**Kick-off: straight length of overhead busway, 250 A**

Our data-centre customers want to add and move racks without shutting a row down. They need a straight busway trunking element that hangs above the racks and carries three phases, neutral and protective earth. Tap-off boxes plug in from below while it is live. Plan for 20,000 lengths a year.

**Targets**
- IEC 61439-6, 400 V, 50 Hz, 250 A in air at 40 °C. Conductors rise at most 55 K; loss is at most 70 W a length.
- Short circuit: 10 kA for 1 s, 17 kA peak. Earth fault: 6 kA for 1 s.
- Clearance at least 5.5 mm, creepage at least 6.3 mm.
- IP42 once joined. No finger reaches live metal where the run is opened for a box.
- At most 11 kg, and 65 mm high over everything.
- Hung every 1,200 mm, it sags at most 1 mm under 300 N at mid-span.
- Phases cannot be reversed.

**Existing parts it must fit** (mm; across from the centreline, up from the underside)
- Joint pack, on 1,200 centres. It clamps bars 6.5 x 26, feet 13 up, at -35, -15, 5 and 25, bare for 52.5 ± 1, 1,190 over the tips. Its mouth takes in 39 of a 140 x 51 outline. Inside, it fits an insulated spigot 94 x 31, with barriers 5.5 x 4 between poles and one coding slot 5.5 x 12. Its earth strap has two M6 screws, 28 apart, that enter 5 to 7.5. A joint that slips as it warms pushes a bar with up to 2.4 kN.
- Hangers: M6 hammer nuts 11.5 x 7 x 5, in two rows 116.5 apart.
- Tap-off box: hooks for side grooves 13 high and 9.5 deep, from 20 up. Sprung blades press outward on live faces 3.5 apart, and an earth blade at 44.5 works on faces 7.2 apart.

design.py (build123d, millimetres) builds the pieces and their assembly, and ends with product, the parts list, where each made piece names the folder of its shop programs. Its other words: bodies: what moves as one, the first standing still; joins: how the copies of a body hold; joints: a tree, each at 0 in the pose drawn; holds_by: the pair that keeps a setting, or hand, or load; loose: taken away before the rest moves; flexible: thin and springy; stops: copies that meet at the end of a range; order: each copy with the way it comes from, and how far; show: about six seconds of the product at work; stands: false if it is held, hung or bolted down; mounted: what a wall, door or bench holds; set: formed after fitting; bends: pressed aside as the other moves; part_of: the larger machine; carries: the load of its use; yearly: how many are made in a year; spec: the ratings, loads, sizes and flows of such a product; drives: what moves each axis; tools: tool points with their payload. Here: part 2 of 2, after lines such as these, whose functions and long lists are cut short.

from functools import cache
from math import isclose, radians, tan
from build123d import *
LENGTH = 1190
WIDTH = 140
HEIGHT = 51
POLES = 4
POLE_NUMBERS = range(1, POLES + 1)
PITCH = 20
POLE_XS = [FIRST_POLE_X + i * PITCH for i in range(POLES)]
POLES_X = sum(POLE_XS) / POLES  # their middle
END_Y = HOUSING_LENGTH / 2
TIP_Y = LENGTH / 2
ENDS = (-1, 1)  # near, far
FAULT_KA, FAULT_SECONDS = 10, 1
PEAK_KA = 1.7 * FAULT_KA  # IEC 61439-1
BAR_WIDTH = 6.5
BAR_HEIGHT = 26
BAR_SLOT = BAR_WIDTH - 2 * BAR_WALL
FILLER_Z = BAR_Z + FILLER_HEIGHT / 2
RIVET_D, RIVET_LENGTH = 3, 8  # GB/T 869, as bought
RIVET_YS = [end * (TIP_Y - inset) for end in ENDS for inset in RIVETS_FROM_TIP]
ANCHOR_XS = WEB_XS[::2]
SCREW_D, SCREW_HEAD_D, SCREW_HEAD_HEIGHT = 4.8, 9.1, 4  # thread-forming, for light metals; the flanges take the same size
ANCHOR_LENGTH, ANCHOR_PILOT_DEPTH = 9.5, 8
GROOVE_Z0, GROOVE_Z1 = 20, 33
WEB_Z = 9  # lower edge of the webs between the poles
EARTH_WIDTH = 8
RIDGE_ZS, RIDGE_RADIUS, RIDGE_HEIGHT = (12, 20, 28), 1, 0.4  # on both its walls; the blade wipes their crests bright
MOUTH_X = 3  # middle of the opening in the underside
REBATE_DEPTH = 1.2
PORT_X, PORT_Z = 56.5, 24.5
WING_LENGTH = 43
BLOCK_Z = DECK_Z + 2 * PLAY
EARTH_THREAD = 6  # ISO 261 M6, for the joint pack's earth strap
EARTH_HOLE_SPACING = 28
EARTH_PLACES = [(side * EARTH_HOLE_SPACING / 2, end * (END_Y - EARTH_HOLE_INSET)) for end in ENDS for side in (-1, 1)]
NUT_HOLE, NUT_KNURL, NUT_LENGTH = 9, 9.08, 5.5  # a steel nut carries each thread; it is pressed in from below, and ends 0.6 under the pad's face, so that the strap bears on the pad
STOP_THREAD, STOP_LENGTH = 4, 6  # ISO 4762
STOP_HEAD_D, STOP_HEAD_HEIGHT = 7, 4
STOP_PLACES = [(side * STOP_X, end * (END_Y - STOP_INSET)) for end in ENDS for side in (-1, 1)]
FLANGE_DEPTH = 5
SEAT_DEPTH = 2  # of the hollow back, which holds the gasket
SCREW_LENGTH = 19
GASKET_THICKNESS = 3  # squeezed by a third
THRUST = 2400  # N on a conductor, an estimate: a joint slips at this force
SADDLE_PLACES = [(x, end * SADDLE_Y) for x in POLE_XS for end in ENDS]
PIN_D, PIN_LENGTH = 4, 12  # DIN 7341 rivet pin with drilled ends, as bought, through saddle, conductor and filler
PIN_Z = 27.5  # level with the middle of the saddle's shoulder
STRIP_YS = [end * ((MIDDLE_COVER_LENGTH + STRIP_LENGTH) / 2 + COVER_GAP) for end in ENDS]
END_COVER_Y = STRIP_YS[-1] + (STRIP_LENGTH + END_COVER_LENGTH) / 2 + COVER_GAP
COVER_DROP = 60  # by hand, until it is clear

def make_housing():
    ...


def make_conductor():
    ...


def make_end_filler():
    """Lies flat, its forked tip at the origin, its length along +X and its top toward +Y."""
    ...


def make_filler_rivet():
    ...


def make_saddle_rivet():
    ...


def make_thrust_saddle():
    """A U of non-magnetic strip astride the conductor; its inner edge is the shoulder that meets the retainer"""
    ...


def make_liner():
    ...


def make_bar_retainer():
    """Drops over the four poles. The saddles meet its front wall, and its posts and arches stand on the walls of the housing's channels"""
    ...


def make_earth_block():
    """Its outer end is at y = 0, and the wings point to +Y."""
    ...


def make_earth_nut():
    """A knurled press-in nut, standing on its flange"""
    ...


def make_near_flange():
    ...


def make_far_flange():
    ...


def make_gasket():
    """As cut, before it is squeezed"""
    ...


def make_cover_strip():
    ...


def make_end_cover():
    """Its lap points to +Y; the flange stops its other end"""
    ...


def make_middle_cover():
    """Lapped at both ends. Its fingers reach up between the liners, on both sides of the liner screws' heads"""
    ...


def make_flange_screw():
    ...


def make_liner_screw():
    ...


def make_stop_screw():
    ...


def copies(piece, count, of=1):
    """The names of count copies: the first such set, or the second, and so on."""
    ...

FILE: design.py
if __name__ == "__main__":
    housing, conductor, liner, liner_screw = make_housing(), make_conductor(), make_liner(), make_liner_screw()
    filler, rivet, retainer = make_end_filler(), make_filler_rivet(), make_bar_retainer()
    near_flange, far_flange, flange_screw = make_near_flange(), make_far_flange(), make_flange_screw()
    saddle, saddle_rivet = make_thrust_saddle(), make_saddle_rivet()
    earth_block, earth_nut, stop_screw, gasket = make_earth_block(), make_earth_nut(), make_stop_screw(), make_gasket()
    cover_strip, end_cover, middle_cover = make_cover_strip(), make_end_cover(), make_middle_cover()
    assembly = Compound(children=[
        Location((0, 0, 0)) * housing,  # Housing-1
        Location((0, -END_Y, 0)) * earth_block,  # Earth block-1
        Location((0, END_Y, 0), (0, 0, 180)) * earth_block,  # Earth block-2
        *[Location((x, y, BLOCK_Z)) * earth_nut for x, y in EARTH_PLACES],  # Earth nut
        *[Location((x, y, HEIGHT)) * stop_screw for x, y in STOP_PLACES],  # Stop screw
        *[Location((x, 0, 0)) * conductor for x in POLE_XS],  # Conductor
        *[Location((x, 0, 0)) * liner for x in POLE_XS],  # Liner
        *[Location((x, 0, WEB_Z), (180, 0, 0)) * liner_screw for x in ANCHOR_XS],  # Liner screw
        *[Location((x, end * TIP_Y, FILLER_Z), (90, -end * 90, 0)) * filler for x in POLE_XS for end in ENDS],  # End filler
        *[Location((x, y, FILLER_Z), (0, 90, 0)) * rivet for x in POLE_XS for y in RIVET_YS],  # Filler rivet
        *[Location((x, y, 0)) * saddle for x, y in SADDLE_PLACES],  # Thrust saddle
        *[Location((x, y, PIN_Z), (0, 90, 0)) * saddle_rivet for x, y in SADDLE_PLACES],  # Saddle rivet
        Location((POLES_X, -END_Y, 0)) * retainer,  # Bar retainer-1
        Location((POLES_X, END_Y, 0), (0, 0, 180)) * retainer,  # Bar retainer-2
        Location((0, -END_Y - SEAT_DEPTH, 0)) * gasket,  # Gasket-1
        Location((0, END_Y + SEAT_DEPTH - GASKET_THICKNESS, 0)) * gasket,  # Gasket-2
        Location((0, -END_Y, 0)) * near_flange,  # Near flange-1
        Location((0, END_Y, 0)) * far_flange,  # Far flange-1
        *[Location((x, end * (END_Y + FLANGE_DEPTH), PORT_Z), (-end * 90, 0, 0)) * flange_screw for end in ENDS for x in (-PORT_X, PORT_X)],  # Flange screw
        Location((MOUTH_X, -END_COVER_Y, 0)) * end_cover,  # End cover-1
        Location((MOUTH_X, END_COVER_Y, 0), (0, 0, 180)) * end_cover,  # End cover-2
        Location((MOUTH_X, 0, 0)) * middle_cover,  # Middle cover-1
        *[Location((MOUTH_X, y, 0)) * cover_strip for y in STRIP_YS],  # Cover strip
    ])

COVERS = {f"cover {n}": copy for n, copy in enumerate(copies("Cover strip", len(STRIP_YS)), 1)}
SHORT_COVERS = [*copies("End cover", 2), "Middle cover-1"]

# Supply: 400 V, 250 A, 50 Hz from the joint pack at either end. Conductor-1 to -4 are L1, L2, L3 and N, each unbroken from tip to tip.
# Protective earth runs from Earth block-1 through its welds and Housing-1 to Earth block-2. There is no wire, board or drive.
# Insulation: 10.5 through air from pole to pole (at the saddles) and 10 to earth, and no less along the surface; 400 V needs 5.5 and 6.3.
# Protection lies outside this length: a breaker ahead of the run, and one in each tap-off box.
# Service: with the length out of the run, the flanges, the retainers and a pole's liner screw come off, and the pole slides out of the near end.
product = {
    "name": "Straight open-track busway length, 250 A",
    "yearly": 20000,
    "part_of": "overhead busway run",
    "pieces": {
        "Housing": {"folder": "housing", "material": "aluminium 6063-T6", "finish": "#f1f2ef paint"},
        "Earth block": {"folder": "earth_block", "material": "aluminium 6061-T6", "finish": "tin"},
        "Conductor": {"folder": "conductor", "material": "copper ETP", "finish": "copper"},
        "Liner": {"folder": "liner", "material": "PA6-GF30 V0", "finish": "#a4a8aa plastic"},
        "End filler": {"folder": "end_filler", "material": "aluminium 5052-H32", "finish": "tin"},
        "Bar retainer": {"folder": "bar_retainer", "material": "PA6-GF30 V0", "finish": "black plastic"},
        "Thrust saddle": {"folder": "thrust_saddle", "material": "stainless steel 304", "finish": "stainless steel"},
        "Near flange": {"folder": "near_flange", "material": "PA6-GF30 V0", "finish": "#f1f2ef plastic"},
        "Far flange": {"folder": "far_flange", "material": "PA6-GF30 V0", "finish": "#f1f2ef plastic"},
        "Cover strip": {"folder": "cover_strip", "material": "PA6-GF30 V0", "finish": "#f1f2ef plastic", "flexible": True},
        "End cover": {"folder": "end_cover", "material": "PA6-GF30 V0", "finish": "#f1f2ef plastic", "flexible": True},
        "Middle cover": {"folder": "middle_cover", "material": "PA6-GF30 V0", "finish": "#f1f2ef plastic", "flexible": True},
        "Gasket": {"folder": "gasket", "material": "foam", "finish": "#a4a8aa rubber"},  # closed-cell EPDM, glued into its flange
        "Stop screw": {"bought": f"ISO4762 M{STOP_THREAD}x{STOP_LENGTH}", "finish": "#f1f2ef paint"},
        "Flange screw": {"bought": f"TAPPING {SCREW_D}x{SCREW_LENGTH}", "finish": "zinc steel"},
        "Liner screw": {"bought": f"TAPPING {SCREW_D}x{ANCHOR_LENGTH}", "finish": "zinc steel"},
        "Filler rivet": {"bought": f"solid rivet {RIVET_D}x{RIVET_LENGTH}, countersunk 90 degrees", "material": "copper", "finish": "copper", "grams": 0.5, "set": True},
        "Saddle rivet": {"bought": f"solid rivet pin DIN 7341 {PIN_D}x{PIN_LENGTH}", "material": "stainless steel 304", "finish": "stainless steel", "grams": 1.1, "set": True},
        "Earth nut": {"bought": f"flanged press-in nut M{EARTH_THREAD}, knurled shank {NUT_HOLE}, {NUT_LENGTH} long", "material": "stainless steel 303",
                      "finish": "stainless steel", "grams": 1.7,
                      "threads": [{"male": False, "d": EARTH_THREAD, "pitch": 1, "from": [0, 0, NUT_LENGTH], "to": [0, 0, 0]}]},
    },
    "bodies": {"track": ["Housing-1"], **{name: [copy] for name, copy in COVERS.items()}},
    "joins": [
        *[[copy, "Housing-1", "weld"] for copy in copies("Earth block", 2)],  # laser, with AlSi12 filler wire
        *[[rivet, f"Conductor-{n}", "stake"] for n in POLE_NUMBERS for rivet in copies("Filler rivet", 4, n)],
        *[[rivet, saddle, "stake"] for rivet, saddle in zip(copies("Saddle rivet", len(SADDLE_PLACES)), copies("Thrust saddle", len(SADDLE_PLACES)))],
        *[[nut, f"Earth block-{n}", "press"] for n in (1, 2) for nut in copies("Earth nut", 2, n)],
        ["Gasket-1", "Near flange-1", "glue"],
        ["Gasket-2", "Far flange-1", "glue"],
        *[[copy, "Housing-1", "snap"] for copy in SHORT_COVERS],
    ],
    # Where a tap-off box is to go, one strip comes out with the run live and is cut to length on the bench; the box laps it by 5.
    "joints": [{"name": name, "type": "slide", "on": "track", "moves": name, "at": [MOUTH_X, y, REBATE_DEPTH], "axis": [0, 0, -1],
                "range": [0, COVER_DROP], "loose": True, "holds_by": [copy, "Housing-1"]} for (name, copy), y in zip(COVERS.items(), STRIP_YS)],
    "stops": [{"joint": name, "at": 0, "between": [copy, "Housing-1"]} for name, copy in COVERS.items()],
    "bends": [[copy, "Housing-1"] for copy in COVERS.values()],
    "drives": [],
    "tools": [{"on": "Housing-1", "at": [0, 0, GROOVE_Z0], "payload_kg": 30}],  # an estimate: tap-off boxes, hooked into the side grooves
    "carries": [{"on": ["Housing-1"], "newtons": 300}],
    "stands": False,
    "mounted": ["Housing-1"],  # hung by its hanger slots
    "order": [
        {"put": ["Housing-1"]},
        *[step for n, end in enumerate(ENDS, 1) for step in (
            {"group": f"earth block {n}", "steps": [{"put": [f"Earth block-{n}"]}, {"put": copies("Earth nut", 2, n), "from": [0, 0, -1], "travel": 15}]},
            {"put": [f"@earth block {n}"], "from": [0, end, 0], "travel": WING_LENGTH + 10},
        )],
        {"put": copies("Stop screw", len(STOP_PLACES)), "from": [0, 0, 1], "travel": 15},
        *[step for n in POLE_NUMBERS for step in (
            {"group": f"pole {n}", "steps": [
                {"put": [f"Conductor-{n}"]},
                {"put": copies("End filler", 2, n), "from": [0, 0, -1], "travel": BAR_HEIGHT},
                {"put": copies("Filler rivet", 4, n), "from": [1, 0, 0], "travel": 15},
                {"put": [f"Liner-{n}"], "from": [0, -1, 0], "travel": LENGTH},
                {"put": copies("Thrust saddle", 2, n), "from": [0, 0, 1], "travel": BAR_HEIGHT + 10},
                {"put": copies("Saddle rivet", 2, n), "from": [1, 0, 0], "travel": 15},
            ]},
            {"put": [f"@pole {n}"], "from": [0, -1, 0], "travel": LENGTH + 10},
        )],
        {"put": copies("Liner screw", len(ANCHOR_XS)), "from": [0, 0, -1], "travel": 25},
        {"put": copies("Bar retainer", 2), "from": [0, 0, 1], "travel": 45},
        *[step for n, (end, flange) in enumerate(zip(ENDS, ("Near flange-1", "Far flange-1")), 1) for step in (
            {"group": f"flange {n}", "steps": [{"put": [flange]}, {"put": [f"Gasket-{n}"], "from": [0, -end, 0], "travel": 15}]},
            {"put": [f"@flange {n}"], "from": [0, end, 0], "travel": 95},
            {"put": copies("Flange screw", 2, n), "from": [0, end, 0], "travel": 45},
        )],
        *[{"put": [copy], "from": [0, 0, -1], "travel": 25} for copy in (*SHORT_COVERS, *COVERS.values())],
    ],
    "show": [*[{"move": {name: COVER_DROP}, "seconds": 2} for name in COVERS], {"move": dict.fromkeys(COVERS, 0), "seconds": 2}],
    "spec": {
        "size": [WIDTH, LENGTH, HEIGHT + STOP_HEAD_HEIGHT],
        "grams": 9300,
        "volts": 400, "amps": 250, "hz": 50, "cooling": "AN",
        "ka": FAULT_KA, "fault_seconds": FAULT_SECONDS,  # the copper goes from its running 62 C to 173 C, or from its limit of 95 C to 218 C
        "bil_kv": 6,
        "ip": 42,  # with the covers in and a joint pack or end closure over each end; the bare ends are open
        "watts_lost": 63,  # with the copper at its limit of 95 C
        # A short circuit presses the middle phase against its liner and web, and bends its fold to about 90 MPa.
        "loads": [{"on": "Conductor-2", "newtons": round(0.2 * PEAK_KA ** 2 * LENGTH / PITCH), "way": [1, 0, 0]},
                  # A thrust on either tip, from a joint that slips or as the length is set down on end
                  *[{"on": "Conductor-3", "newtons": THRUST, "way": [0, -end, 0], "at": [POLE_XS[2], end * TIP_Y, FILLER_Z]} for end in ENDS]],
        "swap": {"pull": [0, -1, 0], "grip": "Housing-1", "release": "the joint pack's bolt and earth screws", "live": False, "tools": True},
        "mates": [
            *[[copy, f"joint blade {BAR_HEIGHT}x{BAR_WIDTH}"] for copy in copies("Conductor", POLES)],
            *[[copy, f"joint pack mouth {WIDTH}x{HEIGHT}"] for copy in ("Near flange-1", "Far flange-1")],
            *[[copy, f"holes {EARTH_HOLE_SPACING}"] for copy in copies("Earth block", 2)],
            *[[copy, f"M{EARTH_THREAD}"] for copy in copies("Earth nut", len(EARTH_PLACES))[::2]],
            ["Housing-1", "hanger slots for hammer nuts"],
            ["Housing-1", "tap-off grooves"],
            ["Housing-1", f"tap-off earth slot {EARTH_WIDTH}, ridged to {EARTH_WIDTH - 2 * RIDGE_HEIGHT:g}"],
            ["Conductor-1", f"slot {BAR_SLOT:g} for a sprung tap-off blade"],
        ],
    },
}
